We build small service robots and sell them through catering-equipment dealers. Restaurants are short of staff to carry dishes, so we need a self-driving serving robot with two trays above a load deck.

1. Volume is 3,000 a year, at a factory cost of no more than 2,600 euros each. We cut, bend and machine metal and assemble by hand. We have no welding shop, and money for moulds is short.
2. It carries 5 kg on each tray and 10 kg on the deck. Each level takes a 270 mm plate. Clear height is at least 190 mm over the middle of each tray and 250 mm over the deck. Guests reach the food from both sides and from behind.
3. It passes an aisle 550 mm wide and turns round on the spot in it. It is no higher than 1,250 mm, and weighs no more than 38 kg empty, so that two people can carry it.
4. It drives at 0.8 m/s, and takes 5 degree ramps and 5 mm door strips with full load. From full speed on a level floor it brakes within 0.3 m.
5. It works 14 hours on one charge.
6. It charges at our existing dock, whose two live bars meet the robot's rear 64 and 94 mm above the floor, and from our charger with a 5.5 x 2.1 mm plug.
7. It finds its way by the infrared ceiling markers that our dealers fit, and sees people, furniture and things on the floor. It halts when it touches something. A stop button is in reach of a standing person.
8. Standing staff use a touch screen of at least 9 inches.
9. A hand that leans on a loaded tray's edge with 100 N leaves no lasting bend. A spilled drink doesn't reach the electronics.
10. A dealer's technician changes battery or drive wheel on site with hand tools and with the trays in place. Switched off, the robot can be wheeled by hand.

---

**What a full robot asks of its wheels**

At the mass limit the loaded robot weighs 38 + 20 = 58 kg. A 5 degree ramp then pulls with 58 x 9.81 x sin 5° = 50 N. Rolling drag at 2% adds 11 N, and picking up speed at 0.5 m/s² adds 29 N. That makes 90 N at the floor.

Braking from 0.8 m/s within 0.3 m needs at least 1.07 m/s². I set 1.2 m/s², which gives 0.8² / (2 x 1.2) = 0.27 m.

**Turning inside 550 mm**

Two driven wheels turn the robot on the spot, but their place decides what it sweeps. With the axle 150 mm behind the middle of a 468 mm base, the front end would sweep a circle of 2 x (234 + 150) = 768 mm. I put the axle in the middle, with casters in front and behind. The base is a full oval, 384 x 468 mm over the bumper. The upper tray's rear corners reach furthest, about 242 mm from the turning centre, so the robot sweeps 484 mm.

A middle axle fixed to a body on four casters loses its grip at a door strip. Front casters on a 5 mm strip would lift the body at the axle by 5 x 164 / 294 = 2.8 mm. Drive wheels on springs alone would follow the floor, but their load wouldn't grow with the payload.

So each side gets a rocker that carries a drive wheel and a rear caster. Its pivot lies 60 mm behind the axle, and the trailing caster touches the floor 104 mm behind the pivot. The wheel therefore takes 104 / 164 = 63% of the pivot's load. The rocker swings 5.5 degrees each way. A light spring of 14 N moves some weight from the front casters to the wheel, and soft buffers end the travel.

The rocker is a sawn and milled aluminium beam with a steel arm for the caster. It turns in two PTFE-lined bushes on an 8 mm stainless pin. Dowels in the pivot seats set the wheels' direction, so no screw has to.

**Drive without a gearbox**

On a 140 mm wheel, 90 N asks 90 x 0.07 / 2 = 3.2 N m a side. A geared motor in line with the wheel would have to fit between the tyre's inner face, 126 mm from the middle, and the battery strap at 73 mm. The rocker fills 26 of those 53 mm, and the other 27 mm are too short for motor and gearbox. A direct-drive outrunner fits inside the wheel, gives 5 N m rated and 9 N m peak, and rolls freely when the robot is pushed with its release switch on. It turns at 109 rpm for 0.8 m/s.

The hub runs on a 6003 and a 6001 bearing. The turning outer rings are pressed in, and a wave washer takes up the play. With an estimated 135 N on a wheel, the hollow C45 axle bends by 135 x 34 mm = 4.6 N m at its clamp. On the flats that is about 13 MPa. Hub and cover are die-cast at 6,000 a year each, and only the seats and faces that must run true are turned.

**A base of plates and posts**

Without a welding shop, a welded tube frame is out. A 5 mm steel plate lies low, and a 10 mm aluminium plate stands above it on sawn posts. Both are laser-cut, and dowels locate the posts. The upper plate in 5 mm steel would weigh about 0.8 kg more and be less than half as stiff. Two 5 mm steel bridges between the plates carry front casters, sensors and power board.

**One column, three open sides**

Posts at both sides would hold the trays more simply, but they stand where guests reach in. One column at the front leaves the sides and the rear free, at the price of cantilevered trays.

Two aluminium uprights, 20 x 40 x 4 mm, lean back 3.5 degrees. Each tray hangs on two 15 mm square bars of 6061-T6. With 5 kg on a tray that weighs an estimated 1.5 kg itself, and 100 N on its rear edge, each bar bears (100 x 371 + 64 x 173) / 2 = 24 N m. At the screw hole, with a section modulus of 526 mm³, that is 46 MPa. The lean bends the bars by about 3 mm at the edge; 12 mm bars would give 7 mm.

At the top the column bends back into an eave. This holds the ceiling camera clear of the head, and the stop button at 1,059 mm. The 10.1 inch screen leans back 45 degrees toward a standing person.

**Covers and their moulds**

Formed sheet would need bosses and screw seats added by hand. At 3,000 a year, ABS mouldings with walls of mostly 2.5 to 3 mm bring them along. White and black meet at seams, where the moulds can part. Both trays come from the same two moulds. The base shells narrow away from their waist by 1 degree, which gives them their draft. Most flat steel parts are laser-cut; only the small cross plate, at 9,000 a year, gets a die.

**Seeing and stopping**

A lidar looks out of a slot 136 to 166 mm above the floor, with two depth cameras below it. A third camera in the neck, 933 mm up, sees down to 67 degrees below level. It meets the floor 933 / tan 67° = 396 mm ahead, which is 0.34 m beyond the bumper and more than the braking distance.

A switch strip behind the rubber bumper and the stop button share one chain. Opening it starts the 0.27 m stop, and a timer without software then cuts the drive's supply.

The strip runs round the front and along both sides to the rear corners, about 1.14 m of the 1.39 m round the base. Along the front alone it would cover 0.53 m, and miss what the sides brush when the robot turns. It leaves out the middle 240 mm of the rear, where the bumper stands 1 mm further out than the contacts and the dock could press it.

Within 1 m of a person whom lidar or cameras see, the controller is to hold the robot to 0.3 m/s; this isn't in the model yet. At 0.8 m/s the loaded robot carries 58 x 0.8² / 2 = 19 J into a collision, at 0.3 m/s 2.6 J. Slowing down at a gentle 0.5 m/s² takes (0.8² - 0.3²) / (2 x 0.5) = 0.55 m. Trips take longer.

**Supply and moving leads**

The pack holds 25.9 V x 20.8 Ah = 539 Wh. At an estimated mean draw of 35 W that lasts 15.4 hours. Dock contacts and charging socket each feed it through a diode.

Motor leads leave through the hollow axles and have a loop for the rockers' swing. One harness rises between the uprights. Each tray has a sealed plug on a slack lead.

**Keeping drinks out**

The tray's floor has no hole, because it is screwed from below. A dam closes it along the column. In the base, the deck cover roofs a hatch with a gasket, and the harness passes a collar 15 mm high.

**Building and opening it**

Assembly starts at the bottom plate: rockers, bridges, posts, deck plate, shells, wheels, column, then battery and trays. For service the deck cover slides back and lifts off under the lower tray. Drive and battery come out through a 216 x 288 mm hatch. A wheel drops out below the raised robot once its leads are unplugged through the hatch and two clamp screws are out.

**Check against the brief**

1. Cost: not costed. Shared tray moulds, bought casters, laser-cut plates and sawn bar serve it. No piece is welded. The 24 moulds still strain a short tooling budget (step 5 below).
2. Payload and room: met for room. The deck's floor is 300 mm wide for a 270 mm plate, and clear heights are 287, 215 and 212 mm from the bottom up, against 250, 190 and 190. The neck's curve takes height at the front of the upper tray. The food is open from three sides. The payload as a whole is to be tested.
3. Aisle, height, mass: met, with 484 of 550 mm swept, 1,111 of 1,250 mm and 34 of 38 kg.
4. Driving: speed and ramp torque met, with 3.2 of 5 N m, for which the motor takes about 13 of 25.9 V at 109 rpm. Braking is 0.27 m by calculation, which leaves 0.03 / 0.8 = 0.04 s to respond within 0.3 m. The delay has to be worked out, and the braking sharpened if it is longer. Grip is to be tested, on the ramp too. Door strips are to be tested: starting against one needs an estimated friction of 0.52 with full load, and 0.70 empty. If the tyres grip less, the front casters must grow.
5. Running time: to be tested. It is 15.4 hours at 35 W, but falls below 14 hours if the mean draw exceeds 38 W. Electronics and lights can take 12 x 2.3 + 5 x 0.7 = 31 W, and driving with full load 11 x 0.8 = 9 W more, before losses. The mean needs a proper sum, and the pack more capacity if it is too high.
6. Charger: met, with a 5.5 x 2.1 socket. Dock: the contacts lie at 64 and 94 mm, but at least 1 mm behind the bumper's face. Whether the dock's bars reach them has to be measured; if not, they must stand further out.
7. Navigation: the sensors that look ahead and up and the stop button are in place; function to be tested. No sensor looks back, so the robot needs one for reversing into the dock. Touch: missed, because the switch strip covers only the front, the sides and the rear corners of the base. A touch at the middle of the rear or anywhere above the bumper, as on column, head or trays, doesn't halt the robot (step 4 below).
8. Screen: met, 10.1 inches against 9.
9. Lean: the bars hold, with 46 MPa for a lean in the middle of the rear edge. A lean near a rear corner lies far outside the bars, so one of them takes up to 2.5 times the push, at most about 160 MPa against the alloy's 240 MPa. Its 4 mm rest pins would then each take about 3,500 N if the M6 screws gave no grip. Standing 8 mm out of the upright, they would bend at about 2,200 MPa and fail. So the grip has to be worked out, and the pins made thicker or set further apart if it falls short; then this joint is to be tested. The 63 mm of ABS behind the bars needs its own sum. Spills are to be tested.
10. Service: met by layout. A release switch frees the wheels for pushing.

These weak spots stay open, and all but the last can hurt someone. There is no parking brake, so without power the loaded robot creeps down a 5 degree ramp at an estimated 0.3 m/s. Empty, its body starts to lean at a push of about 23 to 27 N on the upper tray; fore and aft the buffers catch it. The thin bumper senses a touch but takes up little energy. The long, thin side trims are hard to fill from one end, so their gates must be settled before the moulds are cut.

**What comes next**

None of these changes is in the model that follows. Steps 1 to 4 hold up its release, and all five the moulds.

1. Give each drive wheel a spring-closed brake with a hand release. It must hold over 50 x 0.07 / 2 = 1.8 N m, and adds mass. Its place has to be worked out, because the rocker leaves only 12 mm to the tyre and 15 mm to the battery strap.
2. Change the body's stance and ballast, within the limits of aisle and mass, until a guest's push from any side doesn't tip it over. Door strips can get harder, and must still be passed with full load.
3. Give the bumper a soft core, and set both the core and the speed near people by measured contact forces. How thick the core can be has to be worked out, since the contacts must still reach the dock.
4. Make the robot sense a touch at the middle of the rear and everywhere above the bumper, and halt, without door strips or the dock setting this off. Whether covers, column or wheels feel it has to be worked out. How light a touch it feels is to be tested.
5. Price robot and moulds, and ask the buyer if he can pay for all 24.

design.py (build123d, millimetres) builds the pieces and their assembly, and ends with product, the parts list, where each made piece names the folder of its shop programs. Its other words: bodies: what moves as one, the first standing still; joins: how the copies of a body hold; joints: a tree, each at 0 in the pose drawn; stops: copies that meet at the end of a range; rolls: how it runs on the floor; springs: their two ends; cables: drawn only; order: each copy with the way it comes from, and how far; show: about six seconds of the product at work; along: threaded on before the wire is fixed; carries: the load of its use; yearly: how many are made in a year; spec: the ratings, loads, sizes and flows of such a product; drives: what moves each axis; tools: tool points with their payload. Part 1 of 5:

FILE: design.py
"""Restaurant serving robot with one column, two trays and a load deck. It drives toward -y; its left side is +x."""

import math
from functools import cache
from itertools import accumulate

from build123d import *


PITCH = {3: 0.5, 4: 0.7, 5: 0.8, 6: 1}
CLEAR = {3: 3.4, 4: 4.5, 5: 5.5, 6: 6.6}
WALL, SEAM = 2.5, 0.4  # moulded covers and the gaps between them
COVE, SHUT_OFF = WALL / 2, 4  # radius where two moulded walls meet; lean of the edges at which a mould's halves shut on each other
CLINCH_HOLE = 5.4  # for a self-clinching M4 nut
DOWEL_LENGTH, DOWEL_OUT, DOWEL_DEPTH = 10, 5.5, 7  # ISO 2338 pins: length, what stands out of the plate, depth of the blind H7 hole
DOWEL_SLOT, DOWEL_SLOT_DEPTH = (5, 4.02), 6  # the second dowel of a pair stands in a slot that points at the first
FOAM, FOAM_FITTED = (60, 12, 4), 2.8  # pads of battery and display, squeezed 30%

# ---- Outside of the base
BASE_A, BASE_B, BASE_N = 186, 228, 2.7  # half width, half length and fullness of the oval
NOSE_N, NOSE_TOP_N = 2.55, 2.3  # its front half is leaner, most of all under the column
WAIST_Z, SHELL_DRAFT, SHELL_WALL = 128, 1, 3  # both white shells narrow away from the waist
SHELL_Z, DECK_SEAM_Z, DECK_FLOOR_Z, DECK_RIM_Z = 33, 237, 262, 280
SLOT_Z0, SLOT_Z1, SLOT_BACK, HORN_Y = 136, 166, -134, -140  # lidar slot; where the column's edge meets the base
# Edges seen from the side, rear to front: y, z, corner radius
LOWER_EDGE = [(260, 166), (136, 166, 30), (90, 86, 4), (-97, 86, 12), (-130, SLOT_Z0), (-260, SLOT_Z0)]
UPPER_EDGE = [(260, 170), (126, 170, 40), (88, 108, 12), (-42, 108, 4), (-60, 90, 4), (-94.5, 90, 8), (-145, SLOT_Z1, 6), (-260, SLOT_Z1)]
DECK_EDGE = [(260, DECK_SEAM_Z), (-88, DECK_SEAM_Z, 160), (HORN_Y, DECK_RIM_Z), (-260, DECK_RIM_Z)]
BUMPER_FACE = [(-2.5, 24), (-4.6, 26), (-5.7, 29.5), (-6, 34), (-5.8, 42), (-4.9, 49), (-3, 54)]  # inset from the oval, z
BUMPER_INSIDE, BUMPER_STRIP_ZS, BUMPER_STRIP_T = [(-1.5, 54), (-1.2, 28)], (38, 48), 1.4  # 1.4 of air between the switch strip and the shell
BUMPER_STRIP_END = 200  # y of both ends, at the rear corners: the dock can't press the strip
BUMPER_RIB_XS, BUMPER_RIB_YS, BUMPER_RIB_TOP = (40, 120), (-110, -50, 50, 110, 180), 36  # ribs that bear on the shell and keep that air
# Deck from the floor outward: inset from the oval, z
DECK_DISH = [(36, DECK_FLOOR_Z), (31.5, 263), (28, 266.5), (25.8, 272), (24, 276.6), (21.8, 279.2), (19, DECK_RIM_Z)]
DECK_SKIRT = [(17, DECK_RIM_Z), (14, 279), (11.3, 275.5), (8.6, 269), (5.6, 259), (3.3, 248), (1.9, DECK_SEAM_Z + SEAM)]
DISH_FRONT, DISH_FRONT_N = 147, 3.2  # the dish is squarer at the column
PORT_Z, PORT = 168, (100, 46)  # opening for the switches and the charging socket
PORT_PEG_X, PORT_PEG_HOLE, PORT_SWITCH_X = 39, 5.2, 22  # power switch and wheel release stand on each side of the socket, behind the flap
CONTACT_ZS, CONTACT, CONTACT_STUD_X, CONTACT_Y = (94, 64), (88, 10, 3), 30, 233
CONTACT_STUD, CONTACT_BUSH, LUG_T, LUG_REACH = 18, (5, 7.5, 1), 0.8, 12  # bush: diameter, length, flange; the nut clamps only metal
CONTACT_NOTCH = (80, 34)  # in the bottom plate; passes studs, nuts and leads
TRIM_LIGHT, TRIM_LIGHT_Y, TRIM_LIGHT_Z, TRIM_LIGHT_INSETS = (84, 5), 20, 97, (0.5, 3.5)  # light bar in each black trim
TRIM_FRONT_Y, TRIM_REAR_X = -128, PORT[0] / 2 + 0.3  # its ends, at the lidar's slot and at the port cover
TRIM_SLOT, TRIM_STRIP = (TRIM_LIGHT[0] + 0.8, TRIM_LIGHT[1] + 0.1), (83, 4)
SHELL_SCREWS = [(156, 78, 192), (-88, 68, 172)]  # each side: y, z in the lower shell, z in the upper
REAR_SCREW_Z, PAD_DEPTH, SEAT_DEPTH, SPACER = 218, 5.4, 3.3, 8  # pads and screw seats lie this far inside the oval
GATE_POCKET, GATE_POCKET_RIM = (18, 3, 0.8), 1.1  # in the upper shell's top edge, behind a rim: it clears the stub of the column front's gate
CAMERA_X, CAMERA_Z, CAMERA_WINDOW, SPEAKER_X, SPEAKER_Z = 66, 98, (46, 18), 128, 100

# ---- Column and eave. One row a station of the seam between white and black:
# y, z, tilt of the section, half width, depth of the white side, depth of the black side, sweep of its wings, blend into the base, fullness of the white side
COLUMN_ROWS = [
    (HORN_Y, DECK_RIM_Z, 0, 153.6, 85.4, 26, 19, 1, NOSE_TOP_N),
    (-157, 295, 0, 141, 67.7, 30, 9, 0.86, 2.48),
    (-170, 316, 0, 127, 53.6, 35, 3, 0.66, 2.74),
    (-178, 348, 0, 114.5, 43.5, 39, 0, 0.43, 3.04),
    (-181, 398, 0, 105, 37, 41, 0, 0.2, 3.34),
    (-181, 460, 0, 99.5, 32, 42, 0, 0.06, 3.52),
    (-178, 535, 0, 96, 29.5, 43, 0, 0, 3.6),
    (-174, 600, 0, 93.5, 29, 43, 0, 0, 3.6),
    (-168.5, 685, 0, 91.5, 29, 43, 0, 0, 3.6),
    (-161.5, 790, 0, 90, 29, 42, 0, 0, 3.6),
    (-154, 860, 0, 89.5, 30, 39, 0, 0, 3.6),
    (-146, 905, 5, 89, 33, 37, 0, 0, 3.5),
    (-135, 945, 14, 89, 48, 37, 0, 0, 2.7),
    (-122, 981, 28, 89, 54, 38, 0, 0, 2.1),
    (-104, 1011, 45, 89, 54, 37, 0, 0, 2.1),
]
EAVE_ROWS = [
    COLUMN_ROWS[-1],
    (-84, 1033, 61, 89, 50, 35, 0, 0, 2.4),
    (-57, 1050, 77, 88.5, 36, 32, 0, 0, 3),
    (-23, 1061, 87, 88, 24, 29, 0, 0, 3.6),
    (20, 1068, 90, 86, 17, 28, 0, 0, 3.6),
    (58, 1072, 90, 80, 13, 30, 0, 0, 3.6),
    (79, 1073, 90, 70, 11.5, 31, 0, 0, 3.6),
    (90, 1073.5, 90, 58, 10, 31, 0, 0, 3.6),
    (96, 1073.5, 90, 47, 8, 30.5, 0, 0, 3.6),
]
EAVE_END_Y, EAVE_TOP_Z, EAVE_DRAFT = 95, 1085, 2
SKYLIGHT_Y, SKYLIGHT_D, STOP_Z = 20, 76, 1059  # ceiling camera's window and stop button
STOP_HOLE = 16.3  # panel hole of a 16 mm button
NECK_SLOT, NECK_PANE, WINDOW_T = (70, 7), (76, 13), 1.5  # the slot as seen from the front
NECK_Y, NECK_Z, NECK_TILT, NECK_LIP = -173.5, 933, 38, 1.5  # the camera looks 38 down, and with 58 degrees of field sees from the floor to above the upper tray
NECK_SCOOP, NECK_SCOOP_FLARE = (74, 6.5), 20  # width and half height at the window; its floor falls away so many degrees from the camera's axis
NECK_CAMERA, NECK_CAMERA_GAP, NECK_CAMERA_SCREWS = (80, 14, 20), 1.2, (56, 12)  # screws: spacing, depth behind its face
TONGUE, TONGUE_T, TONGUE_PLAY, TONGUE_ZS, STOP_RIB_PITCH = 3.5, 1, 0.2, (305, 1005), 4  # the front's tongue runs in the back's notched ribs along both seams
TONGUE_FOOT_H = 82  # below this the covers flare too fast to lap
TOP_GAP = 1.2  # both covers of the column are located at the foot, and grow toward head and eave

# ---- Head: its plane lies in the glass. Rings: half width, half height, depth
HEAD_CENTRE, HEAD_TILT, HEAD_N = (0, -137, 1044), 45, 3.8
GLASS_A, GLASS_B, GLASS_T, GLASS_ROOM = 129, 85.5, 1.5, 0.9
HEAD_DEPTH, HEAD_SEAM, BEZEL_BACK = 34, -15, -3.7
BEZEL_RINGS = [(130, 86.5, 0.2), (134.5, 91.5, -0.2), (139, 96.6, -2.7), (142.3, 100, -7), (144.2, 101.6, -11.2), (145, 102, HEAD_SEAM)]
BEZEL_INSIDE = [(136, 93.6, BEZEL_BACK), (140, 97.8, -8), (141.7, 99.2, -11.6), (142.5, 99.5, HEAD_SEAM)]
HEAD_BACK_RINGS = [(112, 96.5, -HEAD_DEPTH), (122, 98.4, -32.6), (132, 99.9, -29.7), (139.5, 101, -25.3), (143.6, 101.6, -20.3), (145, 102, HEAD_SEAM)]
HEAD_BACK_INSIDE = [(111.6, 94.4, -31.5), (121.4, 96, -30.2), (131, 97.4, -27.4), (137.8, 98.5, -23.5), (141.3, 99.1, -19.3), (142.5, 99.5, HEAD_SEAM)]
CHIN_SLOTS, CHIN_SLOT_W = [(-10, 26), (14.5, 15)], -27.5  # x, length

# ---- Trays: z = 0 is the middle of the light strips. Profiles from the middle outward: inset, z, share of the lip
TRAY_A, TRAY_REAR, TRAY_FRONT = 191.5, (198, 2.7), (192, 3)
TRAY_Y, TRAY_Z, TRAY_PITCH = 20, 576, 246
TRAY_FLOOR, TRAY_SEAM, TRAY_DEPTH = 4, 2.5, 25
LIP, LIP_FROM, LIP_TO = 17, -146, -170  # the lip rises between these two y
TRAY_TOP = [(21, TRAY_FLOOR, 0), (17.5, 4.4, 0.04), (14.8, 5.7, 0.3), (12.6, 7.4, 0.68), (10.4, 8.7, 0.95), (7.6, 9.3, 1), (4.6, 8.8, 1), (2.4, 7.2, 1), (1.1, 5, 1), (0.6, TRAY_SEAM, 1)]
TRAY_TOP_INSIDE = [(20, 1.5, 0), (15.8, 2.1, 0.04), (12.5, 3.7, 0.3), (10.3, 5.4, 0.68), (8.8, 6.4, 0.93), (7.2, 6.8, 1), (5.5, 6.4, 1), (4.3, 5.5, 1), (3.5, 4.1, 1), (3.1, TRAY_SEAM, 1)]
TRAY_UNDER = [(62, -TRAY_DEPTH, 0), (47, -24.1, 0), (33, -21.6, 0), (21, -17.6, 0.02), (12, -13, 0.08), (5.4, -8.4, 0.22), (2.2, -5, 0.45), (0.8, -2, 0.7), (0.25, 0.4, 0.88), (0, TRAY_SEAM, 1)]
REAR_LIGHT_X, SIDE_LIGHT_Y, LIGHT_DEPTH, LIGHT_PLAY = 100, (-90, 130), 4.2, 0.2
TRAY_NOTCH_Y, TRAY_NOTCH = -194, (97, 45)  # half width, depth; both trays are alike
DAM_TOP, FRONT_WALL_TOP = 14, 1.3  # a dam closes the dish along the notch, and a wall the hollow under it
PAD_T = 1.5  # silicone pads

# ---- Frame of the base
PLATE_T, PLATE_INSET = 5, 6.3
PLATE_Z = SHELL_Z - PLATE_T
BRIDGE_Z, BRIDGE_T, BRIDGE_Y = 76, 5, 91
BRIDGE_TOP = BRIDGE_Z + BRIDGE_T
FRONT_BRIDGE_POINTS, REAR_BRIDGE_POINTS = [(121, -99), (-121, -99), (0, -122), (0, -168)], [(29, 98), (-29, 98), (0, 200)]  # their posts
REAR_BRIDGE = [(60, BRIDGE_Y, 10), (83, 103, 5), (83, 116, 3), (45, 116, 4), (45, 174, 4), (90, 174, 3), (90, 186, 5), (15, 208, 20)]  # left half; a caster arm rocks in each waist
DECK_Z, DECK_T = 240, 10
DECK_TOP = DECK_Z + DECK_T
POST, POST_THREAD, POST_DOWEL, POST_DOWELS = 15, 14, 3, [(4.5, -4.5), (-4.5, 4.5)]
INNER_POSTS = [(x, SLOT_BACK + WALL + POST / 2) for x in (38, -38)]
DECK_WELLS, SEALING_WASHER = [(x, y) for x in (130, -130) for y in (-50, 100)], (8, 4.1, 1)
HARNESS_Y, HARNESS_HOLE, HARNESS_COLLAR = -178, 35, 15  # the grommet's collar stands above a spill
HATCH_Y, HATCH, HATCH_R, HATCH_LID, HATCH_LID_T = 38, (216, 288), 20, (240, 310), 3  # every plug is reached, and battery, drive and power board are changed, through it
HATCH_SCREWS = [(x, HATCH_Y + y) for x in (114, -114) for y in (-114, -38, 38, 114)] + [(x, HATCH_Y + y) for x in (38, -38) for y in (-149.5, 149.5)]
GASKET_T, GASKET_FITTED = 1.5, 1.3  # under the lid, squeezed 13%
LID_Z = DECK_TOP + GASKET_FITTED
FOOT_SEAL_T, FOOT_SEAL = 2, [(60, -132.5, 60), (139, -129.5, 20), (148, -133, 4), (151, -138, 1)]  # left half; the column's back squeezes it by a third
DROP_Y = -112  # where the sensors' cables drop
BUMPER_LEAD_Z, LEAD_NOTCH, BUMPER_SOCKET_Y, PLUG_NOTCH = 43, 6, -200, (32, -184)  # the bumper's lead rises into open notches of shell and bottom plate, and is plugged in from below
BUMPER_SOCKET_D, BUMPER_SOCKET_LENGTH, BUMPER_PLUG_IN, BUMPER_PLUG_LENGTH = 8, 13, 6, 18
BUMPER_SCREW_X, BUMPER_SCREW_Y, BUMPER_SCREW_INSET = 55, 116, 14
CHAIN_Y = 100  # lug of the antistatic chain, under the bottom plate
BUMPER_COLLAR = (6, 3.4, 0.8)  # diameter, length, flange: each screw clamps steel and squeezes the rubber 15%

# ---- Drive wheels; along the axle z runs outward from the wheel's middle
WHEEL_D, WHEEL_W, TRACK, TREADS = 140, 44, 296, 36
HUB_R, HUB_MOUTH, HUB_FACE, HUB_DRAFT, COVER_FACE = 62, -17, 20, 1, -21
MAGNET_D, MAGNET_HALF, HUB_SCREW_R, HUB_SCREWS = 112, 12, 59, 6
INNER_BEARING, INNER_BEARING_Z = (17, 35, 10), -18  # 6003
OUTER_BEARING, OUTER_BEARING_Z = (12, 28, 8), 10  # 6001
INNER_SEAT_R, OUTER_SEAT_R = (INNER_BEARING[1] - 0.02) / 2, (OUTER_BEARING[1] - 0.02) / 2  # N7: the outer rings turn
AXLE_END, AXLE_SHOULDER, AXLE_D, AXLE_FLATS, AXLE_BORE = -62, -34, 15.95, 14, 8
COLLAR_D, STATOR_SEAT, LEAD_HOLE, LEAD_Z, KEY, KEY_LENGTH = 22, (17, 8.5), 6, -4, 5, 12  # key to DIN 6885
STATOR_FIT, BEARING_PLAY = 0.06, 0.012  # the stator is pressed on; the standing inner rings slide on g6 seats
WAVE_WASHER, WAVE_ROOM = (16, 12.3, 0.3), 0.7  # behind the 6001's inner ring: it takes up the stack and preloads both bearings

# ---- Rockers: one a side carries a drive wheel and a rear caster; x runs outward from its middle
# The body stands on the two pivots and the front casters, so the wheels' load grows with the payload and their wide track holds it level.
BLOCK_W = 26
BLOCK_X = TRACK / 2 + AXLE_SHOULDER - BLOCK_W / 2
CARRIER_Y, CARRIER_FOOT, CARRIER_TOP = (-35, 116), 63.5, 95.5
PIVOT_Y, PIVOT_Z, ROCK = 60, 72, 5.5  # so many degrees each way let a wheel rise or fall 10 against the casters
PIN_BORE, PIN_D, PIN_GROOVE, BUSH_D, BUSH_FLANGE_T = 8, 7.97, (6.5, 5.5), 10, 1  # groove: diameter, width
SEAT_X, SEAT_LENGTH, SEAT_FLOOR, SEAT_TOP, SEAT_GAP = (-25, 20), 25, 58, 88, BLOCK_W + 2 * BUSH_FLANGE_T + 0.2
SEAT_SCREWS, SET_SCREW_X, SET_SCREW = (-10, 5), -19.5, (5, 10)
SEAT_DOWEL, SEAT_DOWELS = 4, (-20, 15)  # they set the wheel's direction
ARM_T, ARM_Y, ARM_SCREWS, ARM_DOWELS = 8, 88, [(0, 95), (0, 109)], [(8.5, 105), (-8.5, 105)]
ARM_TOP = BRIDGE_Z + ARM_T
CLAMP_Y, CAP_LENGTH, CAP_T, CAP_TOP = 14, 40, 10, WHEEL_D / 2 - AXLE_FLATS / 2
BRACKET_T, BRACKET_TOP, BRACKET_SCREWS, SPRING_Y = 8, CARRIER_FOOT, [(6.5, -29), (-6.5, -29)], -50
SPRING_D, SPRING_WIRE, SPRING_FITTED, SPRING_FREE, SPRING_COILS = 22, 1.4, 55, 80, 8  # 14 N, and 8 at full droop: it moves weight from the front casters to the wheel
GUIDE_D, GUIDE_TOP, GUIDE_SLOT, SLEEVE_D = 10, BRACKET_TOP + SPRING_FITTED, (14.5, 11.5), 16

# ---- Casters
CASTER_D, CASTER_TRAIL, CASTER_HOLES, CASTER_PLATE, CASTER_PLATE_T = 60, 19, 38, 50, 3
FRONT_CASTER, REAR_CASTER = (82, -149), (75, 145)  # each swings 5 clear of shell and posts
CASTERS = [(side * x, y) for x, y in (FRONT_CASTER, REAR_CASTER) for side in (1, -1)]
CASTER_WELL, REAR_WELL_LENGTH = 110, 118  # the rear wells are longer by the rockers' swing
WELL_MOUTH, WELL_MOUTH_ANGLE = 66, 34  # the front wells open to the plate's edge

# ---- Battery and electronics in the base
BATTERY, BATTERY_Z, BATTERY_PADS, SHEET = (140, 170, 75), SHELL_Z + FOAM_FITTED, (70, 90), 2
STRAP_W, STRAP_FOOT, STRAP_TOP = 44, 104, BATTERY_Z + BATTERY[2] + FOAM_FITTED + SHEET
STRAP_SCREWS = [(x, y) for x in (14, -14) for y in (97, -97)]
DRIVE_STUDS = [(x, y) for x in (17, -17) for y in (70, -70)]
COMPUTER, COMPUTER_AT, COMPUTER_HOLES = (64, 150, 32), (136, 28), [(x, y) for x in (-5, 21) for y in (-52, 52)]  # under the deck plate, beside the hatch
USB, RJ45, SMALL_SOCKET = (8, 16), (16, 14), (7, 6)  # width, height
COMPUTER_PORTS = {  # one socket a lead, in a row that faces the hatch: y, size
    "imu": (-41, USB), "neck": (-29, USB), "ceiling": (-17, USB), "network": (-2, RJ45), "right speaker": (12, SMALL_SOCKET), "right camera": (23, USB),
    "lidar": (35, USB), "left camera": (57, USB), "left speaker": (68, SMALL_SOCKET), "data": (80, SMALL_SOCKET), "supply": (92, (10, 8)),
}
DRIVE_LINK_X = -6  # the data socket on the drive's top
IMU_AT, IMU_HOLES = (130, -66), 24
LIDAR_Y, LIDAR_HOLES, STAND = -170, 48, 25
SENSOR_INSET, SENSOR_HOLES, SENSOR_HOLE_DEPTH = 7.5, 24, 20  # cameras and speakers on the front bridge
BOARD, BOARD_Y, BOARD_T, BOARD_STAND = (180, 96), 155, 1.6, 25
BOARD_HOLES = [(side * x, y) for side in (1, 0, -1) for x, y in ((78, -43), (84, 23))]
BOARD_PLUGS = {
    "battery": (62, -30), "battery data": (18.5, 3), "drive": (-42, -32), "drive link": (-30, 1), "release": (-55, -8), "bumper": (83, -10),
    "switch": (42, 9), "socket": (60, 8), "dock": (73, 8), "stop": (-16, 1), "computer": (28, 16), "computer data": (28, 3), "head": (14, 16),
    "lower lights": (-46, 10), "upper lights": (-55, 10), "left lights": (-64, 10), "right lights": (-73, 10),
}
PANEL_Y, PANEL_W, PANEL_FOOT, PANEL_SCREWS = BASE_B - PAD_DEPTH - SPACER, 100, 140, [(35, 196), (-35, 196)]

# ---- Frame of the column; h runs up the uprights from the deck plate
LEAN, COLUMN_Y = 3.5, -184
UPRIGHT, UPRIGHT_R, UPRIGHT_X, UPRIGHT_LENGTH = (20, 40, 4), 1, 58, 697
CRUSH_SLEEVE, CRUSH_FLANGE = (8, 6.2, 19.5), (14, 1.5)  # half a millimetre short: its flange grips the tube, and its end keeps the bolt from crushing it
REST_PIN, REST_PIN_Y = (4, 28), 12  # two in the upright level each tray beam and bear its moment
UPRIGHT_HOLE = CRUSH_SLEEVE[0] + 0.1
INNER_X = UPRIGHT_X - UPRIGHT[0] / 2
FOOT_T, FOOT_BOLTS, FOOT_SCREWS = 4, (40, 76), [(x, y) for x in (33, -33) for y in (-200, -153)]
CROSS_HS, NECK_H, CROSS_HOLE_X, CROSS_PLATE = (130, 440, 610), 664, 28, (2 * UPRIGHT_X + UPRIGHT[0], 28)
COVER_PLAY = 3.4  # the covers' screws sit in slots so much longer than wide, for the scatter of the mouldings and for heat
BACK_SCREW_HS, CHEEK_BOLTS, CHEEK_T = (100, 329, 640, 667), (627, 680), 3  # the lower tray hides the second pair of screws
CHEEK = [(-163, 862, 4), (-129, 862, 4), (-119, 925, 60), (-74, 1008, 80), (-24, 1041, 60), (20, 1049), (62, 1051, 3), (62, 1073, 3), (-58, 1073, 6), (-157, 974, 8)]
CHANNEL_H = 22
HEAD_BRACKET, HEAD_BRACKET_SCREWS, HEAD_FLANGE_SCREWS = (-45, 55), [(x, v) for x in (28, -28) for v in (-32, 42)], [(-28, -49), (38, -49)]
EAVE_BRACKET, EAVE_BRACKET_Z, EAVE_FLANGE_SCREWS = (-22, 62), 1052, [(-8, 1066), (44, 1066)]
EAVE_SCREWS, SKY_CAMERA_HOLES = [(x, y) for x in (31, -31) for y in (-15, 55)], 20

# ---- Inside the trays and the head
CROSS_BAR, CROSS_BAR_YS, TRAY_SCREW_XS = (260, 40, 6), (-65, 115), (118, 0, -118)
BEAM, BEAM_END, BEAM_BOLT, BEAM_TOP = (15, 15), 135, 11, TRAY_FLOOR - WALL - CROSS_BAR[2]
BEAM_X, BEAM_Z = INNER_X - BEAM[0] / 2, BEAM_TOP - BEAM[1] / 2
TRAY_BOSS, TRAY_BOSS_END, DRAIN = 7, -9.5, 9  # the top is screwed from below, so that its floor has no hole
BOSS_HOLES = (7.5, 8.5)  # in a cross bar: the middle one locates the top, the outer ones take the moulding's scatter
BEAM_OPENING, COLUMN_REAR, GROMMET_LIP, GROMMET_DEPTH = (2 * INNER_X + 3, BEAM[1] + 4), 31.4, 1.5, 4  # in the column's back
TRAY_SOCKET_X, TRAY_SOCKET_D, TRAY_SOCKET_DEPTH, TRAY_PLUG_LENGTH, TRAY_PLUG_IN, TRAY_LEAD = 12, 8, 12, 16, 6, 4  # a sheathed two-core lead
TRAY_RIBS = {-110: 148, -20: 166, 25: 166, 70: 160}  # y, reach
LCD, LCD_WINDOW, DISPLAY_PLATE_T = (229, 149, 5), (220, 139), 1.5  # 10.1 inch, active area 217 x 136
DISPLAY_SCREWS, HEAD_SCREWS = [(x, v) for x in (122, -122) for v in (30, -30)], [(x, v) for x in (123, -123) for v in (55, -55)]
HEAD_SCREW_W, HEAD_BOARD_HOLES, HEAD_CABLE_HOLE, DISPLAY_PAD_X = -18, (110, 64), 26, 107
TOUCH_TAIL_X, TOUCH_SLOT = -121.5, (24, 3)  # the glass's flat tail passes beside the display, under the black border

COLUMN = Plane((0, COLUMN_Y, DECK_TOP), (1, 0, 0), (0, math.sin(math.radians(LEAN)), math.cos(math.radians(LEAN))))
HEAD = Plane(HEAD_CENTRE, (1, 0, 0), (0, -math.sin(math.radians(HEAD_TILT)), math.cos(math.radians(HEAD_TILT))))
TRAYS = [Pos(0, TRAY_Y + k * TRAY_PITCH * math.tan(math.radians(LEAN)), TRAY_Z + k * TRAY_PITCH) for k in (0, 1)]
BEAM_ROOT = COLUMN_Y + (TRAY_Z + BEAM_Z - DECK_TOP) * math.tan(math.radians(LEAN)) - TRAY_Y  # the upright's middle, in the tray
SIDES = (1, -1)
UP, DOWN, FRONT, REAR, LEFT, RIGHT = (0, 0, 1), (0, 0, -1), (0, -1, 0), (0, 1, 0), (1, 0, 0), (-1, 0, 0)


# ======== Plain features


def facing(point, way):
    """A place at a point, its z axis along a way."""
    return Plane(point, z_dir=way).location


def corners(width, length, y=0):
    return [(i * width / 2, y + j * length / 2) for i in SIDES for j in SIDES]


def outline(points):
    """A face in the XY plane from corners (x, y) or (x, y, radius)."""
    face = Face(Wire.make_polygon([p[:2] for p in points]))
    for x, y, radius in (p for p in points if len(p) > 2):
        face = face.fillet_2d(radius, [min(face.vertices(), key=lambda v: math.hypot(v.X - x, v.Y - y))])
    return face if face.normal_at().Z > 0 else -face


def slot(length, width):
    """A face with two round ends, along x."""
    x, r = (length - width) / 2, width / 2
    return Face(Wire([Edge.make_line((-x, -r), (x, -r)), Edge.make_three_point_arc((x, -r), (x + r, 0), (x, r)), Edge.make_line((x, r), (-x, r)), Edge.make_three_point_arc((-x, r), (-x - r, 0), (-x, -r))]))


def channel(width, height, t):
    """Section of a bent channel with its back on y = 0; the bends have a radius of one thickness."""
    x = width / 2
    return outline([(-x, height), (-x, 0, 2 * t), (x, 0, 2 * t), (x, height), (x - t, height), (x - t, t, t), (t - x, t, t), (t - x, height)])


def prism(face, start, end, plane=Plane.XY):
    """A face of the XY plane, laid on a plane and drawn out along its normal from start to end."""
    return Solid.extrude(plane.offset(start) * face, plane.z_dir * (end - start))


def tapered(first, start, second, end, plane=Plane.XY):
    """A drafted solid between two like faces."""
    return Solid.make_loft([plane.offset(z) * face.outer_wire() for face, z in ((first, start), (second, end))], ruled=True)


def leaning(height):
    """How far a shut-off edge leans over a height."""
    return height * math.tan(math.radians(SHUT_OFF))


def block(x0, x1, y0, y1, z0, z1):
    (x0, x1), (y0, y1), (z0, z1) = sorted((x0, x1)), sorted((y0, y1)), sorted((z0, z1))
    return Solid.make_box(x1 - x0, y1 - y0, z1 - z0, Plane((x0, y0, z0)))


def rod(at, d, start, end, draft=0):
    """A round bar along the z axis of a place, d across at start; with draft it widens toward end."""
    plane = Plane(at).offset(start)
    plane = plane if end > start else plane.reverse()
    length, r = abs(end - start), d / 2
    return Solid.make_cone(r, r + length * math.tan(math.radians(draft)), length, plane) if draft else Solid.make_cylinder(r, length, plane)


def turned(points):
    """A solid of revolution about z from corners (r, z) or (r, z, radius)."""
    return Solid.revolve(Plane.XZ * outline(points), 360, Axis.Z)


def drilled(d, depth):
    """A blind hole from z = 0 down, with the drill's point."""
    return turned([(0, 0), (d / 2, 0), (d / 2, -depth), (0, -depth - 0.3 * d)])


def tapped(at, d, depth):
    """A blind thread into the face at a place, with the tap drill three pitches deeper."""
    core, drill = (d - PITCH[d]) / 2, depth + 3 * PITCH[d]
    return at * turned([(0, 0), (d / 2, 0), (d / 2, -depth), (core, -depth), (core, -drill), (0, -drill - 0.6 * core)])


def dowel_hole(at, d):
    return at * drilled(d, DOWEL_DEPTH)


def dowel_slot(at):
    """It lies along x, so that its dowel only clocks the piece."""
    return prism(slot(*DOWEL_SLOT), -DOWEL_SLOT_DEPTH, 0, Plane(at.position, LEFT, Plane(at).z_dir))


def holes(points, d):
    """In a sketch: cuts round holes."""
    with Locations(*points):
        Circle(d / 2, mode=Mode.SUBTRACT)


def boss(at, d, pilot, length):
    """A cored boss for a thread-forming screw, from its tip at a place toward the wall."""
    return rod(at, d, 0, length, 0.6) - rod(at, pilot, 0, length, -0.5)


def well(at, bore, depth):
    """A sunk screw seat whose floor stands on a place and which opens along its z axis."""
    return rod(at, bore + 4, 0, depth, 1)


def well_room(at, bore, depth, floor, hole):
    return [rod(at, bore, floor, depth + 10, 1), rod(at, hole, -1, floor + 1)]


def rib(p, q, tip, root):
    """A drafted rib between two points of the plan, from its tip to its root."""
    length, grow = math.dist(p, q), abs(root - tip) * math.tan(math.radians(0.6))
    place = Pos((p[0] + q[0]) / 2, (p[1] + q[1]) / 2) * Rot(0, 0, math.degrees(math.atan2(q[1] - p[1], q[0] - p[0])))
    return place * tapered(Face.make_rect(length, 1.2), tip, Face.make_rect(length + 2 * grow, 1.2 + 2 * grow), root)


def within(body, solids):
    return [piece for solid in solids for piece in (solid & body).solids()]


# ======== Shapes that flow


def oval(a, b, n, front=None, count=24):
    """Points of the left half of a full oval, front to rear; front: (b, n) if that half differs."""
    points = []
    for k in range(count + 1):
        across, along = math.sin(math.pi * k / count), -math.cos(math.pi * k / count)
        length, power = front if front and along < 0 else (b, n)
        r = (abs(across) ** power + abs(along) ** power) ** (-1 / power)
        points.append((a * r * across * (0 < k < count), length * r * along))
    return points


def ring(half):
    """A closed curve through the points of its left half and their mirror images."""
    edges = []
    for points, way in (([Vector(*p) for p in half], 1), ([Vector(-p[0], *p[1:]) for p in half[::-1]], -1)):
        ends = [Vector(way * abs(points[1].X), 0, 0), Vector(-way * abs(points[-2].X), 0, 0)]
        edges.append(Edge.make_spline(points, ends, parameters=list(range(len(points))), scale=False))
    return Wire(edges)


def arc_face(half):
    """The same outline as a face bounded by arcs, for pieces that are cut from sheet."""
    points = half + [(-x, y) for x, y in half[-2::-1]]
    return Face(Wire([Edge.make_three_point_arc(*points[k : k + 3]) for k in range(0, len(points) - 2, 2)]))


def skin(*runs, closed=False):
    """A solid lofted smoothly through each run of rings and straight from run to run; flat at both ends unless closed."""
    pairs = zip(runs, runs[1:] + runs[:1] if closed else runs[1:])
    lofts = [run[k : k + 4] for run in runs for k in range(0, len(run) - 1, 3)] + [[a[-1], b[0]] for a, b in pairs]
    faces = [face for rings in lofts for face in Shell.make_loft(rings, ruled=len(rings) == 2).faces()]
    caps = [] if closed else [Face(runs[0][0]), Face(runs[-1][-1])]
    return Solid(Shell(faces + caps)).fix()


def beneath(profile, depth):
    """A profile (inset, z, ...) that runs from the middle outward, moved down and in by depth; both ends stay square."""
    moved = []
    for k, (inset, z, *rest) in enumerate(profile):
        a, b = profile[max(k - 1, 0)], profile[min(k + 1, len(profile) - 1)]
        run, rise = (1, 0) if k == 0 else (a[0] - b[0], b[1] - a[1])
        length = math.hypot(run, rise)
        if k == len(profile) - 1:
            moved.append((inset - depth * length / rise, z, *rest))
        else:
            moved.append((inset - depth * rise / length, z - depth * run / length, *rest))
    return moved


def halfway(outer, inner):
    return [tuple((u + v) / 2 for u, v in zip(p, q)) for p, q in zip(outer, inner)]


def side_of(edge, z, lift=0):
    """All between an edge of the side view and the level z."""
    return prism(outline([*edge, (edge[-1][0], z), (edge[0][0], z)]), -300, 300, Plane.YZ).translate((0, 0, lift))


def base_oval(inset, nose=NOSE_N, count=24):
    return oval(BASE_A - inset, BASE_B - inset, BASE_N, (BASE_B - inset, nose), count)


def base_ring(inset, z, nose=NOSE_N):
    return ring([(x, y, z) for x, y in base_oval(inset, nose)])


def shell_oval(way, z, depth):
    """Plan of a white shell, depth under its surface; way is -1 for the lower shell and 1 for the upper."""
    lean = way * (z - WAIST_Z) * math.tan(math.radians(SHELL_DRAFT))
    share = (z - WAIST_Z) / (DECK_RIM_Z - WAIST_Z) if way > 0 else 0
    return halfway_at(base_oval(lean + depth), base_oval(lean + depth, NOSE_TOP_N), share)


def halfway_at(first, second, share):
    return [(p[0] + (q[0] - p[0]) * share, p[1] + (q[1] - p[1]) * share) for p, q in zip(first, second)]


def shell_cone(way, depth, z0, z1):
    return [ring([(x, y, z) for x, y in shell_oval(way, z, depth)]) for z in (z0, z1)]


def on_oval(side, x=None, y=None, rear=True):
    """A place on the base's oval at floor level, given by x or by y: z points out of the wall, y up."""
    n = BASE_N if (rear if y is None else y > 0) else NOSE_N
    if y is None:
        y = BASE_B * (1 - (x / BASE_A) ** n) ** (1 / n) * (1 if rear else -1)
    else:
        x = BASE_A * (1 - (abs(y) / BASE_B) ** n) ** (1 / n)
    out = Vector(side * (x / BASE_A) ** (n - 1) / BASE_A, math.copysign((abs(y) / BASE_B) ** (n - 1) / BASE_B, y)).normalized()
    return Plane((side * x, y, 0), (-out.Y, out.X, 0), out).location


def plan(place):
    return place.position.X, place.position.Y


def deck_runs(depth):
    """Rings of the deck cover, depth under its surface: the dish, then the skirt, which stands upright beside the column."""
    profile = beneath(DECK_DISH + DECK_SKIRT, depth)
    dish = [ring([(x, y, z) for x, y in dish_oval(inset)]) for inset, z in profile[: len(DECK_DISH)]]
    skirt = []
    for k, (inset, z) in enumerate(profile[len(DECK_DISH) :]):
        rounded, upright = shell_oval(1, z, inset - (z - WAIST_Z) * math.tan(math.radians(SHELL_DRAFT))), shell_oval(1, z, depth + max(3 - k, 0) ** 2 / 6)
        half = []
        for p, q in zip(rounded, upright):
            t = min(max(-p[1] / 150, 0), 1)
            half.append((*halfway_at([p], [q], t * t * (3 - 2 * t))[0], z))
        skirt.append(ring(half))
    return dish, skirt


def dish_oval(inset):
    return oval(BASE_A - inset, BASE_B - inset, BASE_N, (DISH_FRONT - inset, DISH_FRONT_N))


def tray_oval(inset, count=60, stretch=0):
    return oval(TRAY_A - inset, TRAY_REAR[0] - inset - stretch * max(inset - 6, 0), TRAY_REAR[1], (TRAY_FRONT[0] - inset, TRAY_FRONT[1]), count)


def tray_ring(inset, z, share=0, stretch=0):
    lifts = [min(max((y - LIP_FROM) / (LIP_TO - LIP_FROM), 0), 1) for _, y in tray_oval(0)]
    return ring([(x, y, z + share * LIP * t * t * (3 - 2 * t)) for (x, y), t in zip(tray_oval(inset, stretch=stretch), lifts)])


def tray_under(depth):
    """Rings of the tray's underside, which runs out flatter toward the rear."""
    return [tray_ring(*p, stretch=0.5) for p in beneath(TRAY_UNDER, -depth)]


def head_run(rings):
    return [ring([(x, y, w) for x, y in oval(a, b, HEAD_N)]) for a, b, w in rings]


def even(rows, count):
    """Rows at even steps, on curves that pass through the given ones and never overshoot them."""
    steps = [math.dist((a[0], a[1], 2 * a[3]), (b[0], b[1], 2 * b[3])) for a, b in zip(rows, rows[1:])]
    rates = [[(v - u) / h for u, v in zip(a, b)] for a, b, h in zip(rows, rows[1:], steps)]
    slopes = [rates[0], *([2 * p * q / (p + q) if p * q > 0 else 0 for p, q in zip(a, b)] for a, b in zip(rates, rates[1:])), rates[-1]]
    marks, out = [0, *accumulate(steps)], []
    for i in range(count):
        s = i * marks[-1] / (count - 1)
        k = max(j for j in range(len(steps)) if marks[j] <= s)
        t, h = (s - marks[k]) / steps[k], steps[k]
        out.append([(1 + 2 * t) * (1 - t) ** 2 * a + t * (1 - t) ** 2 * h * p + t * t * (3 - 2 * t) * b + t * t * (t - 1) * h * q for a, b, p, q in zip(rows[k], rows[k + 1], slopes[k], slopes[k + 1])])
    return out


def crown(width, height, n, tuck):
    """Points (x, height) of a full arch whose lowest share, tuck, is cut off, so that its flanks keep their draft."""
    foot = (1 - tuck**n) ** (1 / n)
    start, points = math.atan2(tuck, foot), []
    for k in range(17):
        turn = start + (math.pi - 2 * start) * k / 16
        r = (abs(math.cos(turn)) ** n + math.sin(turn) ** n) ** (-1 / n)
        points.append((width * r * math.cos(turn) / foot, height * (r * math.sin(turn) - tuck) / (1 - tuck)))
    return points


@cache
def stations(eave):
    return even(EAVE_ROWS, 22) if eave else even(COLUMN_ROWS, 38)


def outward(tilt):
    return Vector(0, -math.cos(math.radians(tilt)), math.sin(math.radians(tilt)))


def white_tuck(blend):
    return 0.25 + (-HORN_Y / (COLUMN_ROWS[0][4] - HORN_Y) - 0.25) * blend


@cache
def column_body(eave, side, depth):
    """The column or the eave, depth under its surface, on the white (1) or the black (-1) side of the seam. Inner bodies reach 1 past the seam."""
    rows, wires = stations(eave), []
    edge = -1 if depth else SEAM / 2
    for k, (y, z, tilt, width, front, back, sweep, blend, fullness) in enumerate(rows):
        a, b = rows[max(k - 1, 0)], rows[min(k + 1, len(rows) - 1)]
        flank = depth * (math.hypot(1, (b[3] - a[3]) / math.dist(a[:2], b[:2])) if eave else 1.05)
        if side > 0:
            arch = crown(width - flank, front - depth - edge, fullness, white_tuck(blend))
        else:
            horn = depth * (1 + 0.6 * blend**2)
            arch = crown(width - flank * (1 + 0.3 * blend), back - horn - edge, 4, 0.25)
            arch = [(x, h - (sweep - horn + depth) * (1 - (x / arch[0][0]) ** 4)) for x, h in arch]
        points = [Vector(x, y, z) + outward(tilt) * side * (h + edge) for x, h in arch]
        wires.append(Wire([Edge.make_spline(points, parameters=list(range(len(points)))), Edge.make_line(points[-1], points[0])]))
    return Solid.make_loft(wires)


def behind_eave(side, depth):
    """All behind the eave's drafted end wall, depth under its surface."""
    return Pos(0, EAVE_END_Y - depth, EAVE_ROWS[-1][1]) * Rot(side * EAVE_DRAFT, 0, 0) * block(-200, 200, 0, 200, -200, 200)


def head_room(gap=0.3):
    """The neck's covers end under the back of the head."""
    return HEAD * block(-200, 200, -200, 200, -HEAD_DEPTH - gap, 150)


def past_neck(way, shift=0):
    """All beyond the joint between column and eave: toward the eave (1) or the column (-1)."""
    y, z, tilt, *_ = COLUMN_ROWS[-1]
    return Pos(0, y, z) * Rot(-tilt, 0, 0) * block(-500, 500, -500, 500, shift, way * 500)


def in_column(shape):
    return COLUMN.location.inverse() * shape


# ======== Covers of the base

POST_PLACES = {y: [on_oval(side, y=y) for side in SIDES] for y, _, _ in SHELL_SCREWS}
LOWER_SEATS = [place * Pos(0, z, 0) for y, z, _ in SHELL_SCREWS for place in POST_PLACES[y]]
UPPER_SEATS = [place * Pos(0, z, 0) for y, _, z in SHELL_SCREWS for place in POST_PLACES[y]] + [on_oval(1, x=0) * Pos(0, REAR_SCREW_Z, 0)]
CAMERAS = [on_oval(side, x=CAMERA_X, rear=False) for side in SIDES]
SPEAKERS = [on_oval(side, x=SPEAKER_X, rear=False) for side in SIDES]
CAMERA_SEAT = -2.4  # floor of the window's rebate
BUMPER_SCREWS = [plan(place * Pos(0, 0, -BUMPER_SCREW_INSET)) for side in SIDES for way in SIDES for place in (on_oval(side, x=BUMPER_SCREW_X, rear=way > 0), on_oval(side, y=way * BUMPER_SCREW_Y))]
BUMPER_RIBS = [place for side in SIDES for place in (*(on_oval(side, x=x, rear=False) for x in BUMPER_RIB_XS), *(on_oval(side, y=y) for y in BUMPER_RIB_YS))]
CONTACT_SHIFTS = [(z - CONTACT_ZS[0]) * math.tan(math.radians(SHELL_DRAFT)) for z in CONTACT_ZS]
CONTACT_PAD_Y = 222.6


def screw_pad(seat, way):
    """A flat pad inside a shell; it runs out to the shell's narrow edge, so that the core draws."""
    run = DECK_RIM_Z - 1 - seat.position.Z if way > 0 else seat.position.Z - SHELL_Z + 1
    return seat * Pos(0, 0, -PAD_DEPTH) * Rot(-way * 0.6, 0, 0) * tapered(Face.make_rect(13, 8), -9, Face.make_rect(13 + run / 25, 8), run, Plane((0, 0, 4), (1, 0, 0), (0, way, 0)))


def seat_pull(seat):
    return Vector(math.copysign(1, seat.position.X), 0, 0) if abs(seat.position.X) > 1 else Vector(REAR)


def screw_seat(seat, reach=3):
    # a sunk seat and its hole, both flared toward the side so that a slide draws
    way = Plane(seat).to_local_coords(seat.position + seat_pull(seat))
    lean = way.X / way.Z

    def mouth(d, start, end):
        shift, draft = lean * (end - start) / 2, (end - start) / 30
        return Pos(shift, 0, end) * Wire.make_ellipse(d / 2 + abs(shift) + draft, d / 2 + draft)

    steps = [(8.6, -SEAT_DEPTH, 0.3), (CLEAR[4], -PAD_DEPTH - 0.2, 0.01 - SEAT_DEPTH)]
    cones = [seat * Solid.make_loft([mouth(d, start, start), mouth(d, start, end)], ruled=True) for d, start, end in steps]
    return Solid.extrude(seat * Face(mouth(*steps[0])), seat_pull(seat) * reach).fuse(*cones)


def port_opening():
    return prism(Pos(0, PORT_Z) * slot(*PORT), -300, -200, Plane.XZ)


def camera_opening(place, reach=8):
    """A rebate for the flat window and the opening behind it, both drawn toward the front."""
    face = place * Pos(0, CAMERA_Z, CAMERA_SEAT)
    rebate = Solid.extrude(face * slot(CAMERA_WINDOW[0] + 1.2, CAMERA_WINDOW[1] + 0.4), (0, -reach, 0))
    return rebate.fuse(Solid.extrude(Pos(0, 4.5, 0) * face * slot(CAMERA_WINDOW[0] - 5, CAMERA_WINDOW[1] - 5), (0, -8.5, 0)))


def speaker_slots(place, reach=16):
    return [Solid.extrude(Pos(0, 7.5, 0) * place * Pos(0, SPEAKER_Z + dz, 0) * slot(length, 2.6), (0, -reach, 0)) for dz, length in ((-9, 20), (-3, 28), (3, 28), (9, 20))]


def lead_notch():
    """Open at the shell's lower edge, behind the bumper."""
    r, top = LEAD_NOTCH / 2, BUMPER_LEAD_Z + LEAD_NOTCH / 2
    return prism(outline([(-r - 1, SHELL_Z - 1), (r + 1, SHELL_Z - 1), (r, top, 2), (-r, top, 2)]), BASE_B - 8, BASE_B + 2, Plane.XZ)


def stud_holes():
    return [rod(facing((x, CONTACT_PAD_Y - 1, z), REAR), CONTACT_BUSH[0] + 0.2, 0, 12) for x in (CONTACT_STUD_X, -CONTACT_STUD_X) for z in CONTACT_ZS]


@cache
def make_lower_shell():
    core = skin(shell_cone(-1, SHELL_WALL / 2, SHELL_Z, 180))
    stud_pads = [facing((x, CONTACT_PAD_Y, CONTACT_ZS[0]), UP) * Rot(-SHELL_DRAFT, 0, 0) * Pos(0, 4, 0) * tapered(Face.make_rect(10, 8), 7, Face.make_rect(12.5, 8), -66) for x in (CONTACT_STUD_X, -CONTACT_STUD_X)]
    with BuildPart() as part:
        add(skin(shell_cone(-1, 0, SHELL_Z, 180), shell_cone(-1, SHELL_WALL, 180, SHELL_Z), closed=True))
        add(within(core, [screw_pad(seat, -1) for seat in LOWER_SEATS] + stud_pads))
        add([side_of(LOWER_EDGE, 400), port_opening()], mode=Mode.SUBTRACT)
        add([screw_seat(seat) for seat in LOWER_SEATS] + stud_holes() + [lead_notch()], mode=Mode.SUBTRACT)
        add([camera_opening(place) for place in CAMERAS] + [cut for place in SPEAKERS for cut in speaker_slots(place)], mode=Mode.SUBTRACT)
    return part.part


def gate_pocket():
    length, width, depth = GATE_POCKET
    place = Pos(0, HORN_Y - COLUMN_ROWS[0][4] + GATE_POCKET_RIM + width / 2, DECK_RIM_Z)
    return place * tapered(Face.make_rect(length, width), -depth, Face.make_rect(length + depth, width + depth), depth)


@cache
def make_upper_shell():
    core = skin(shell_cone(1, SHELL_WALL / 2, 80, 290))
    with BuildPart() as part:
        add(skin(shell_cone(1, 0, 80, 290), shell_cone(1, SHELL_WALL, 290, 80), closed=True))
        add(within(core, [screw_pad(seat, 1) for seat in UPPER_SEATS]))
        add([side_of(UPPER_EDGE, 0), side_of(DECK_EDGE, 400), port_opening(), gate_pocket()], mode=Mode.SUBTRACT)
        add([screw_seat(seat) for seat in UPPER_SEATS], mode=Mode.SUBTRACT)
    return part.part


def trim_cone(depth, z0=80, z1=180):
    return [base_ring(0.4 + depth + (z - 86) * 0.011, z) for z in (z0, z1)]


def trim_slot(size=TRIM_SLOT, start=175, end=200):
    return prism(Pos(TRIM_LIGHT_Y, TRIM_LIGHT_Z) * slot(*size), start, end, Plane.YZ)


def trim_band(outer, inner, size):
    """A bar that follows the base's oval in the left trim's slot."""
    return (prism(Face(base_ring(outer, 0), [base_ring(inner, 0)]), TRIM_LIGHT_Z - 5, TRIM_LIGHT_Z + 5) & trim_slot(size)).solids()[0]


@cache
def make_trim_light_guide():
    with BuildPart() as part:
        add(trim_band(*TRIM_LIGHT_INSETS, TRIM_LIGHT))
    return part.part

@cache
def make_left_trim():
    """The black line between the white shells, which widens along the side."""
    with BuildPart() as part:
        add(skin(trim_cone(0), trim_cone(SHELL_WALL)[::-1], closed=True))
        add(block(TRIM_REAR_X, 200, TRIM_FRONT_Y, 240, 70, 190), mode=Mode.INTERSECT)
        add([side_of(LOWER_EDGE, 0), side_of(UPPER_EDGE, 400, -0.15), trim_slot()], mode=Mode.SUBTRACT)
    return part.part


@cache
def make_right_trim():
    with BuildPart() as part:
        add(make_left_trim())
        mirror(about=Plane.YZ, mode=Mode.REPLACE)
    return part.part


def deck_front():
    """What the deck cover leaves to the upper shell and the column; a tongue stays under the column's back."""
    edge = [*DECK_EDGE[:2], (HORN_Y + 1.5, DECK_RIM_Z - 1.24), (HORN_Y + 1.5, 300), (-260, 300)]
    return side_of(edge, 0, SEAM - 0.1) - block(-135, 135, HORN_Y + 1.5, -100, 270, 300)


@cache
def make_deck_cover():
    """Its ribs stand on the deck plate and the hatch lid; it slides back from under the column and lifts off."""
    (dish, skirt), (inner_dish, inner_skirt) = deck_runs(0), deck_runs(WALL)
    root = DECK_FLOOR_Z - WALL / 2
    ribs = [rib((x, -95), (x, 165), DECK_TOP, root) for x in (68, -68)] + [rib((-x, y), (x, y), DECK_TOP, root) for x, y in ((125, -22), (140, 55), (100, 140))]
    with BuildPart() as part:
        add(skin(dish, skirt, inner_skirt[::-1], inner_dish[::-1]))
        add(deck_front(), mode=Mode.SUBTRACT)
        add(ribs + [well(Pos(x, y, DECK_TOP), 9, root - DECK_TOP) for x, y in DECK_WELLS])
        add(prism(Pos(0, HATCH_Y) * Face.make_rect(HATCH_LID[0] + 2, HATCH_LID[1]), DECK_TOP, LID_Z + HATCH_LID_T), mode=Mode.SUBTRACT)
        add([cut for x, y in DECK_WELLS for cut in well_room(Pos(x, y, DECK_TOP), 9, 12, WALL, CLEAR[4])], mode=Mode.SUBTRACT)
    return part.part


@cache
def make_foot_seal():
    """It lies on the deck cover's tongue, and shuts the gap under the column's back."""
    with BuildPart() as part:
        extrude(outline(FOOT_SEAL + [(-x, y, r) for x, y, r in FOOT_SEAL[::-1]]), FOOT_SEAL_T, dir=UP)
    return part.part


@cache
def make_deck_pad():
    with BuildPart() as part:
        extrude(arc_face(dish_oval(DECK_DISH[0][0] + 1)), PAD_T, dir=UP)
    return part.part


@cache
def make_bumper():
    """A rubber skirt; its flange is screwed under the bottom plate."""
    face = [base_ring(*p) for p in BUMPER_FACE]
    low = BUMPER_FACE[0][1]
    with BuildPart() as part:
        add(skin(face, *([base_ring(*p)] for p in BUMPER_INSIDE), [base_ring(12, PLATE_Z)], [base_ring(12.1, low)], closed=True))
        add([rod(Pos(x, y, 0), 13, low, PLATE_Z) for x, y in BUMPER_SCREWS])
        add([Pos(*plan(place * Pos(0, 0, 0.5))) * turned([(0, PLATE_Z - 1), (2.6, PLATE_Z - 1), (2.2, SHELL_Z + 1), (1.3, BUMPER_RIB_TOP), (0, BUMPER_RIB_TOP)]) for place in BUMPER_RIBS])
        add([block(-178, 178, -74, 74, 0, 40)] + [rod(Pos(x, y, 0), CASTER_WELL, 0, 40) for x, y in CASTERS[:2]], mode=Mode.SUBTRACT)
        add([rod(Pos(x, y, 0), BUMPER_COLLAR[0] + 0.2, 0, 40) for x, y in BUMPER_SCREWS], mode=Mode.SUBTRACT)
    return part.part


def liner_pocket(depth):
    """The lidar's slot, grown by depth; it opens toward the front."""
    return prism(outline([(SLOT_BACK + depth, SLOT_Z0 + 1 - depth, COVE + depth), (SLOT_BACK + depth, SLOT_Z1 - 1 + depth, COVE + depth), (-290, SLOT_Z1 + 2 + depth), (-290, SLOT_Z0 - 2 - depth)]), -250, 250, Plane.YZ)


def liner_outline(inset=0):
    return skin([base_ring(5.2 + inset, 128), base_ring(5.2 + inset, 174, 2.46)])


LINER_SCREWS = [facing((x, SLOT_BACK, (SLOT_Z0 + SLOT_Z1) / 2), FRONT) for x, _ in INNER_POSTS]
LINER_HOLE = 54


def lidar_way(start, end):
    """A slot in the liner's floor, open to the front: the lidar slides out through it once the lower shell is off."""
    r, reach = LINER_HOLE / 2, 130
    x, y = r * math.cos(math.radians(SHUT_OFF)), r * math.sin(math.radians(SHUT_OFF))
    mouth = x + leaning(y + reach)
    sides = Wire.make_polygon([(x, y), (mouth, -reach), (-mouth, -reach), (-x, y)], close=False).edges()
    return prism(Pos(0, LIDAR_Y) * Face(Wire([Edge.make_three_point_arc((-x, y), (0, r), (x, y)), *sides])), start, end)


@cache
def make_lidar_liner():
    with BuildPart() as part:
        add(liner_pocket(WALL))
        add(liner_pocket(0), mode=Mode.SUBTRACT)
        add(liner_outline(), mode=Mode.INTERSECT)
        add([lidar_way(120, 140)] + [rod(place, CLEAR[4], -4, 1) for place in LINER_SCREWS], mode=Mode.SUBTRACT)
    return part.part


def port_curve(depth):
    """The port cover follows the rear wall; this is all inside its face, less depth."""
    return rod(Pos(0, 232.3 - 450, 0), 2 * (450 - depth), 100, 240)


@cache
def make_port_cover():
    """A rubber flap with a pull tab; two beaded pegs snap through the port panel."""
    wall = Plane((0, PANEL_Y, PORT_Z), (-1, 0, 0), REAR)
    with BuildPart() as part:
        with BuildSketch(wall):
            SlotOverall(PORT[0] + 6, PORT[1] + 6)
            with Locations((0, -PORT[1] / 2 - 3)):
                RectangleRounded(24, 12, 4)
        extrude(amount=25)
        add(port_curve(WALL), mode=Mode.SUBTRACT)
        with BuildSketch(wall):
            SlotOverall(PORT[0] - 1, PORT[1] - 1)
            SlotOverall(PORT[0] - 5, PORT[1] - 5, mode=Mode.SUBTRACT)
            with Locations((PORT_PEG_X, 0), (-PORT_PEG_X, 0)):
                Circle(4)
        extrude(amount=25)
        add(port_curve(0), mode=Mode.INTERSECT)
        r, neck = PORT_PEG_HOLE / 2, SHEET + 0.05
        peg = turned([(0, 0), (r - 0.03, 0), (r - 0.03, -neck), (r + 0.5, -neck - 0.3), (r + 0.5, -neck - 1), (r - 0.8, -neck - 3.5), (0, -neck - 3.5)])
        add([wall * Pos(side * PORT_PEG_X, 0) * peg for side in SIDES])
    return part.part


CONTACT_PLANE = Plane((0, CONTACT_Y - CONTACT[2], CONTACT_ZS[0]), (-1, 0, 0), REAR)  # the back of the upper contact


@cache
def make_contact_carrier():
    length, width, t = CONTACT
    with BuildPart() as part:
        add(tapered(slot(length + 8, width + 7.5), -7, slot(length + 7, width + 6.5), t - 0.5, CONTACT_PLANE))
        add([skin(shell_cone(-1, -0.02, 70, 120)), prism(slot(length + 0.4, width + 0.4), 0, t, CONTACT_PLANE)], mode=Mode.SUBTRACT)
        add([rod(CONTACT_PLANE.location * Pos(x, 0), CONTACT_BUSH[0] + 0.35, 1, -6, -0.6) for x in (CONTACT_STUD_X, -CONTACT_STUD_X)], mode=Mode.SUBTRACT)
    return part.part


@cache
def make_contact():
    with BuildPart() as part:
        with BuildSketch():
            SlotOverall(*CONTACT[:2])
            holes([(CONTACT_STUD_X, 0), (-CONTACT_STUD_X, 0)], 3)  # for self-clinching M3 studs
        extrude(amount=CONTACT[2])
    return part.part


def window(length, width):
    with BuildPart() as part:
        with BuildSketch():
            SlotOverall(length, width) if length > width else Circle(width / 2)
        extrude(amount=WINDOW_T)
    return part.part


@cache
def make_camera_window():
    return window(*CAMERA_WINDOW)


# ======== Covers of the column and the eave

FRONT_FACE = -UPRIGHT[1] / 2 - SHEET  # of the cross plates
FRONT_BOSSES = [facing((x, FRONT_FACE, h), FRONT) for h in CROSS_HS for x in (CROSS_HOLE_X, -CROSS_HOLE_X)]
BACK_WELLS = [Plane((x, UPRIGHT[1] / 2, h), UP, REAR).location for h in BACK_SCREW_HS for x in (UPRIGHT_X, -UPRIGHT_X)]
BEAM_HS = [COLUMN.to_local_coords((tray * Pos(0, TRAY_NOTCH_Y + 42, BEAM_Z)).position).Z for tray in TRAYS]
FRONT_FOOT_H, BACK_FOOT_H = 27.6, 34.4  # square lands for the gates
NECK = Plane(COLUMN.to_local_coords(Vector(0, NECK_Y, NECK_Z)), LEFT, outward(-NECK_TILT - LEAN))  # the window's outer face
EAVE_WELLS = [Pos(x, y, EAVE_BRACKET_Z) * Rot(180, 0, 0) for x, y in EAVE_SCREWS]
STOP = Pos(0, EAVE_END_Y, EAVE_ROWS[-1][1]) * Rot(-EAVE_DRAFT, 0, 0) * facing((0, 0, STOP_Z - EAVE_ROWS[-1][1]), REAR)


def neck_scoop(side=0, lip=0):
    """The recess round the neck's slot, grown at its sides and toward the window; its floor runs out below, where the camera looks down."""
    def floor(reach):
        x, low, r = NECK_SCOOP[0] / 2 + side + reach / 8, -NECK_SCOOP[1] - side - reach * math.tan(math.radians(NECK_SCOOP_FLARE)), 5 + side
        return outline([(-x, low, r), (x, low, r), (x, 18 + reach), (-x, 18 + reach)])

    return tapered(floor(-lip), NECK_LIP - lip, floor(25), NECK_LIP + 25, NECK)


def seam_rows():
    """The stations along which the covers lap, each with the x of the tongue's root."""
    return [(row, row[3] - 1.05 * WALL * (1 + 0.3 * row[7]) - TONGUE_PLAY - 0.1) for row in stations(False) if TONGUE_ZS[0] < row[1] < TONGUE_ZS[1]]
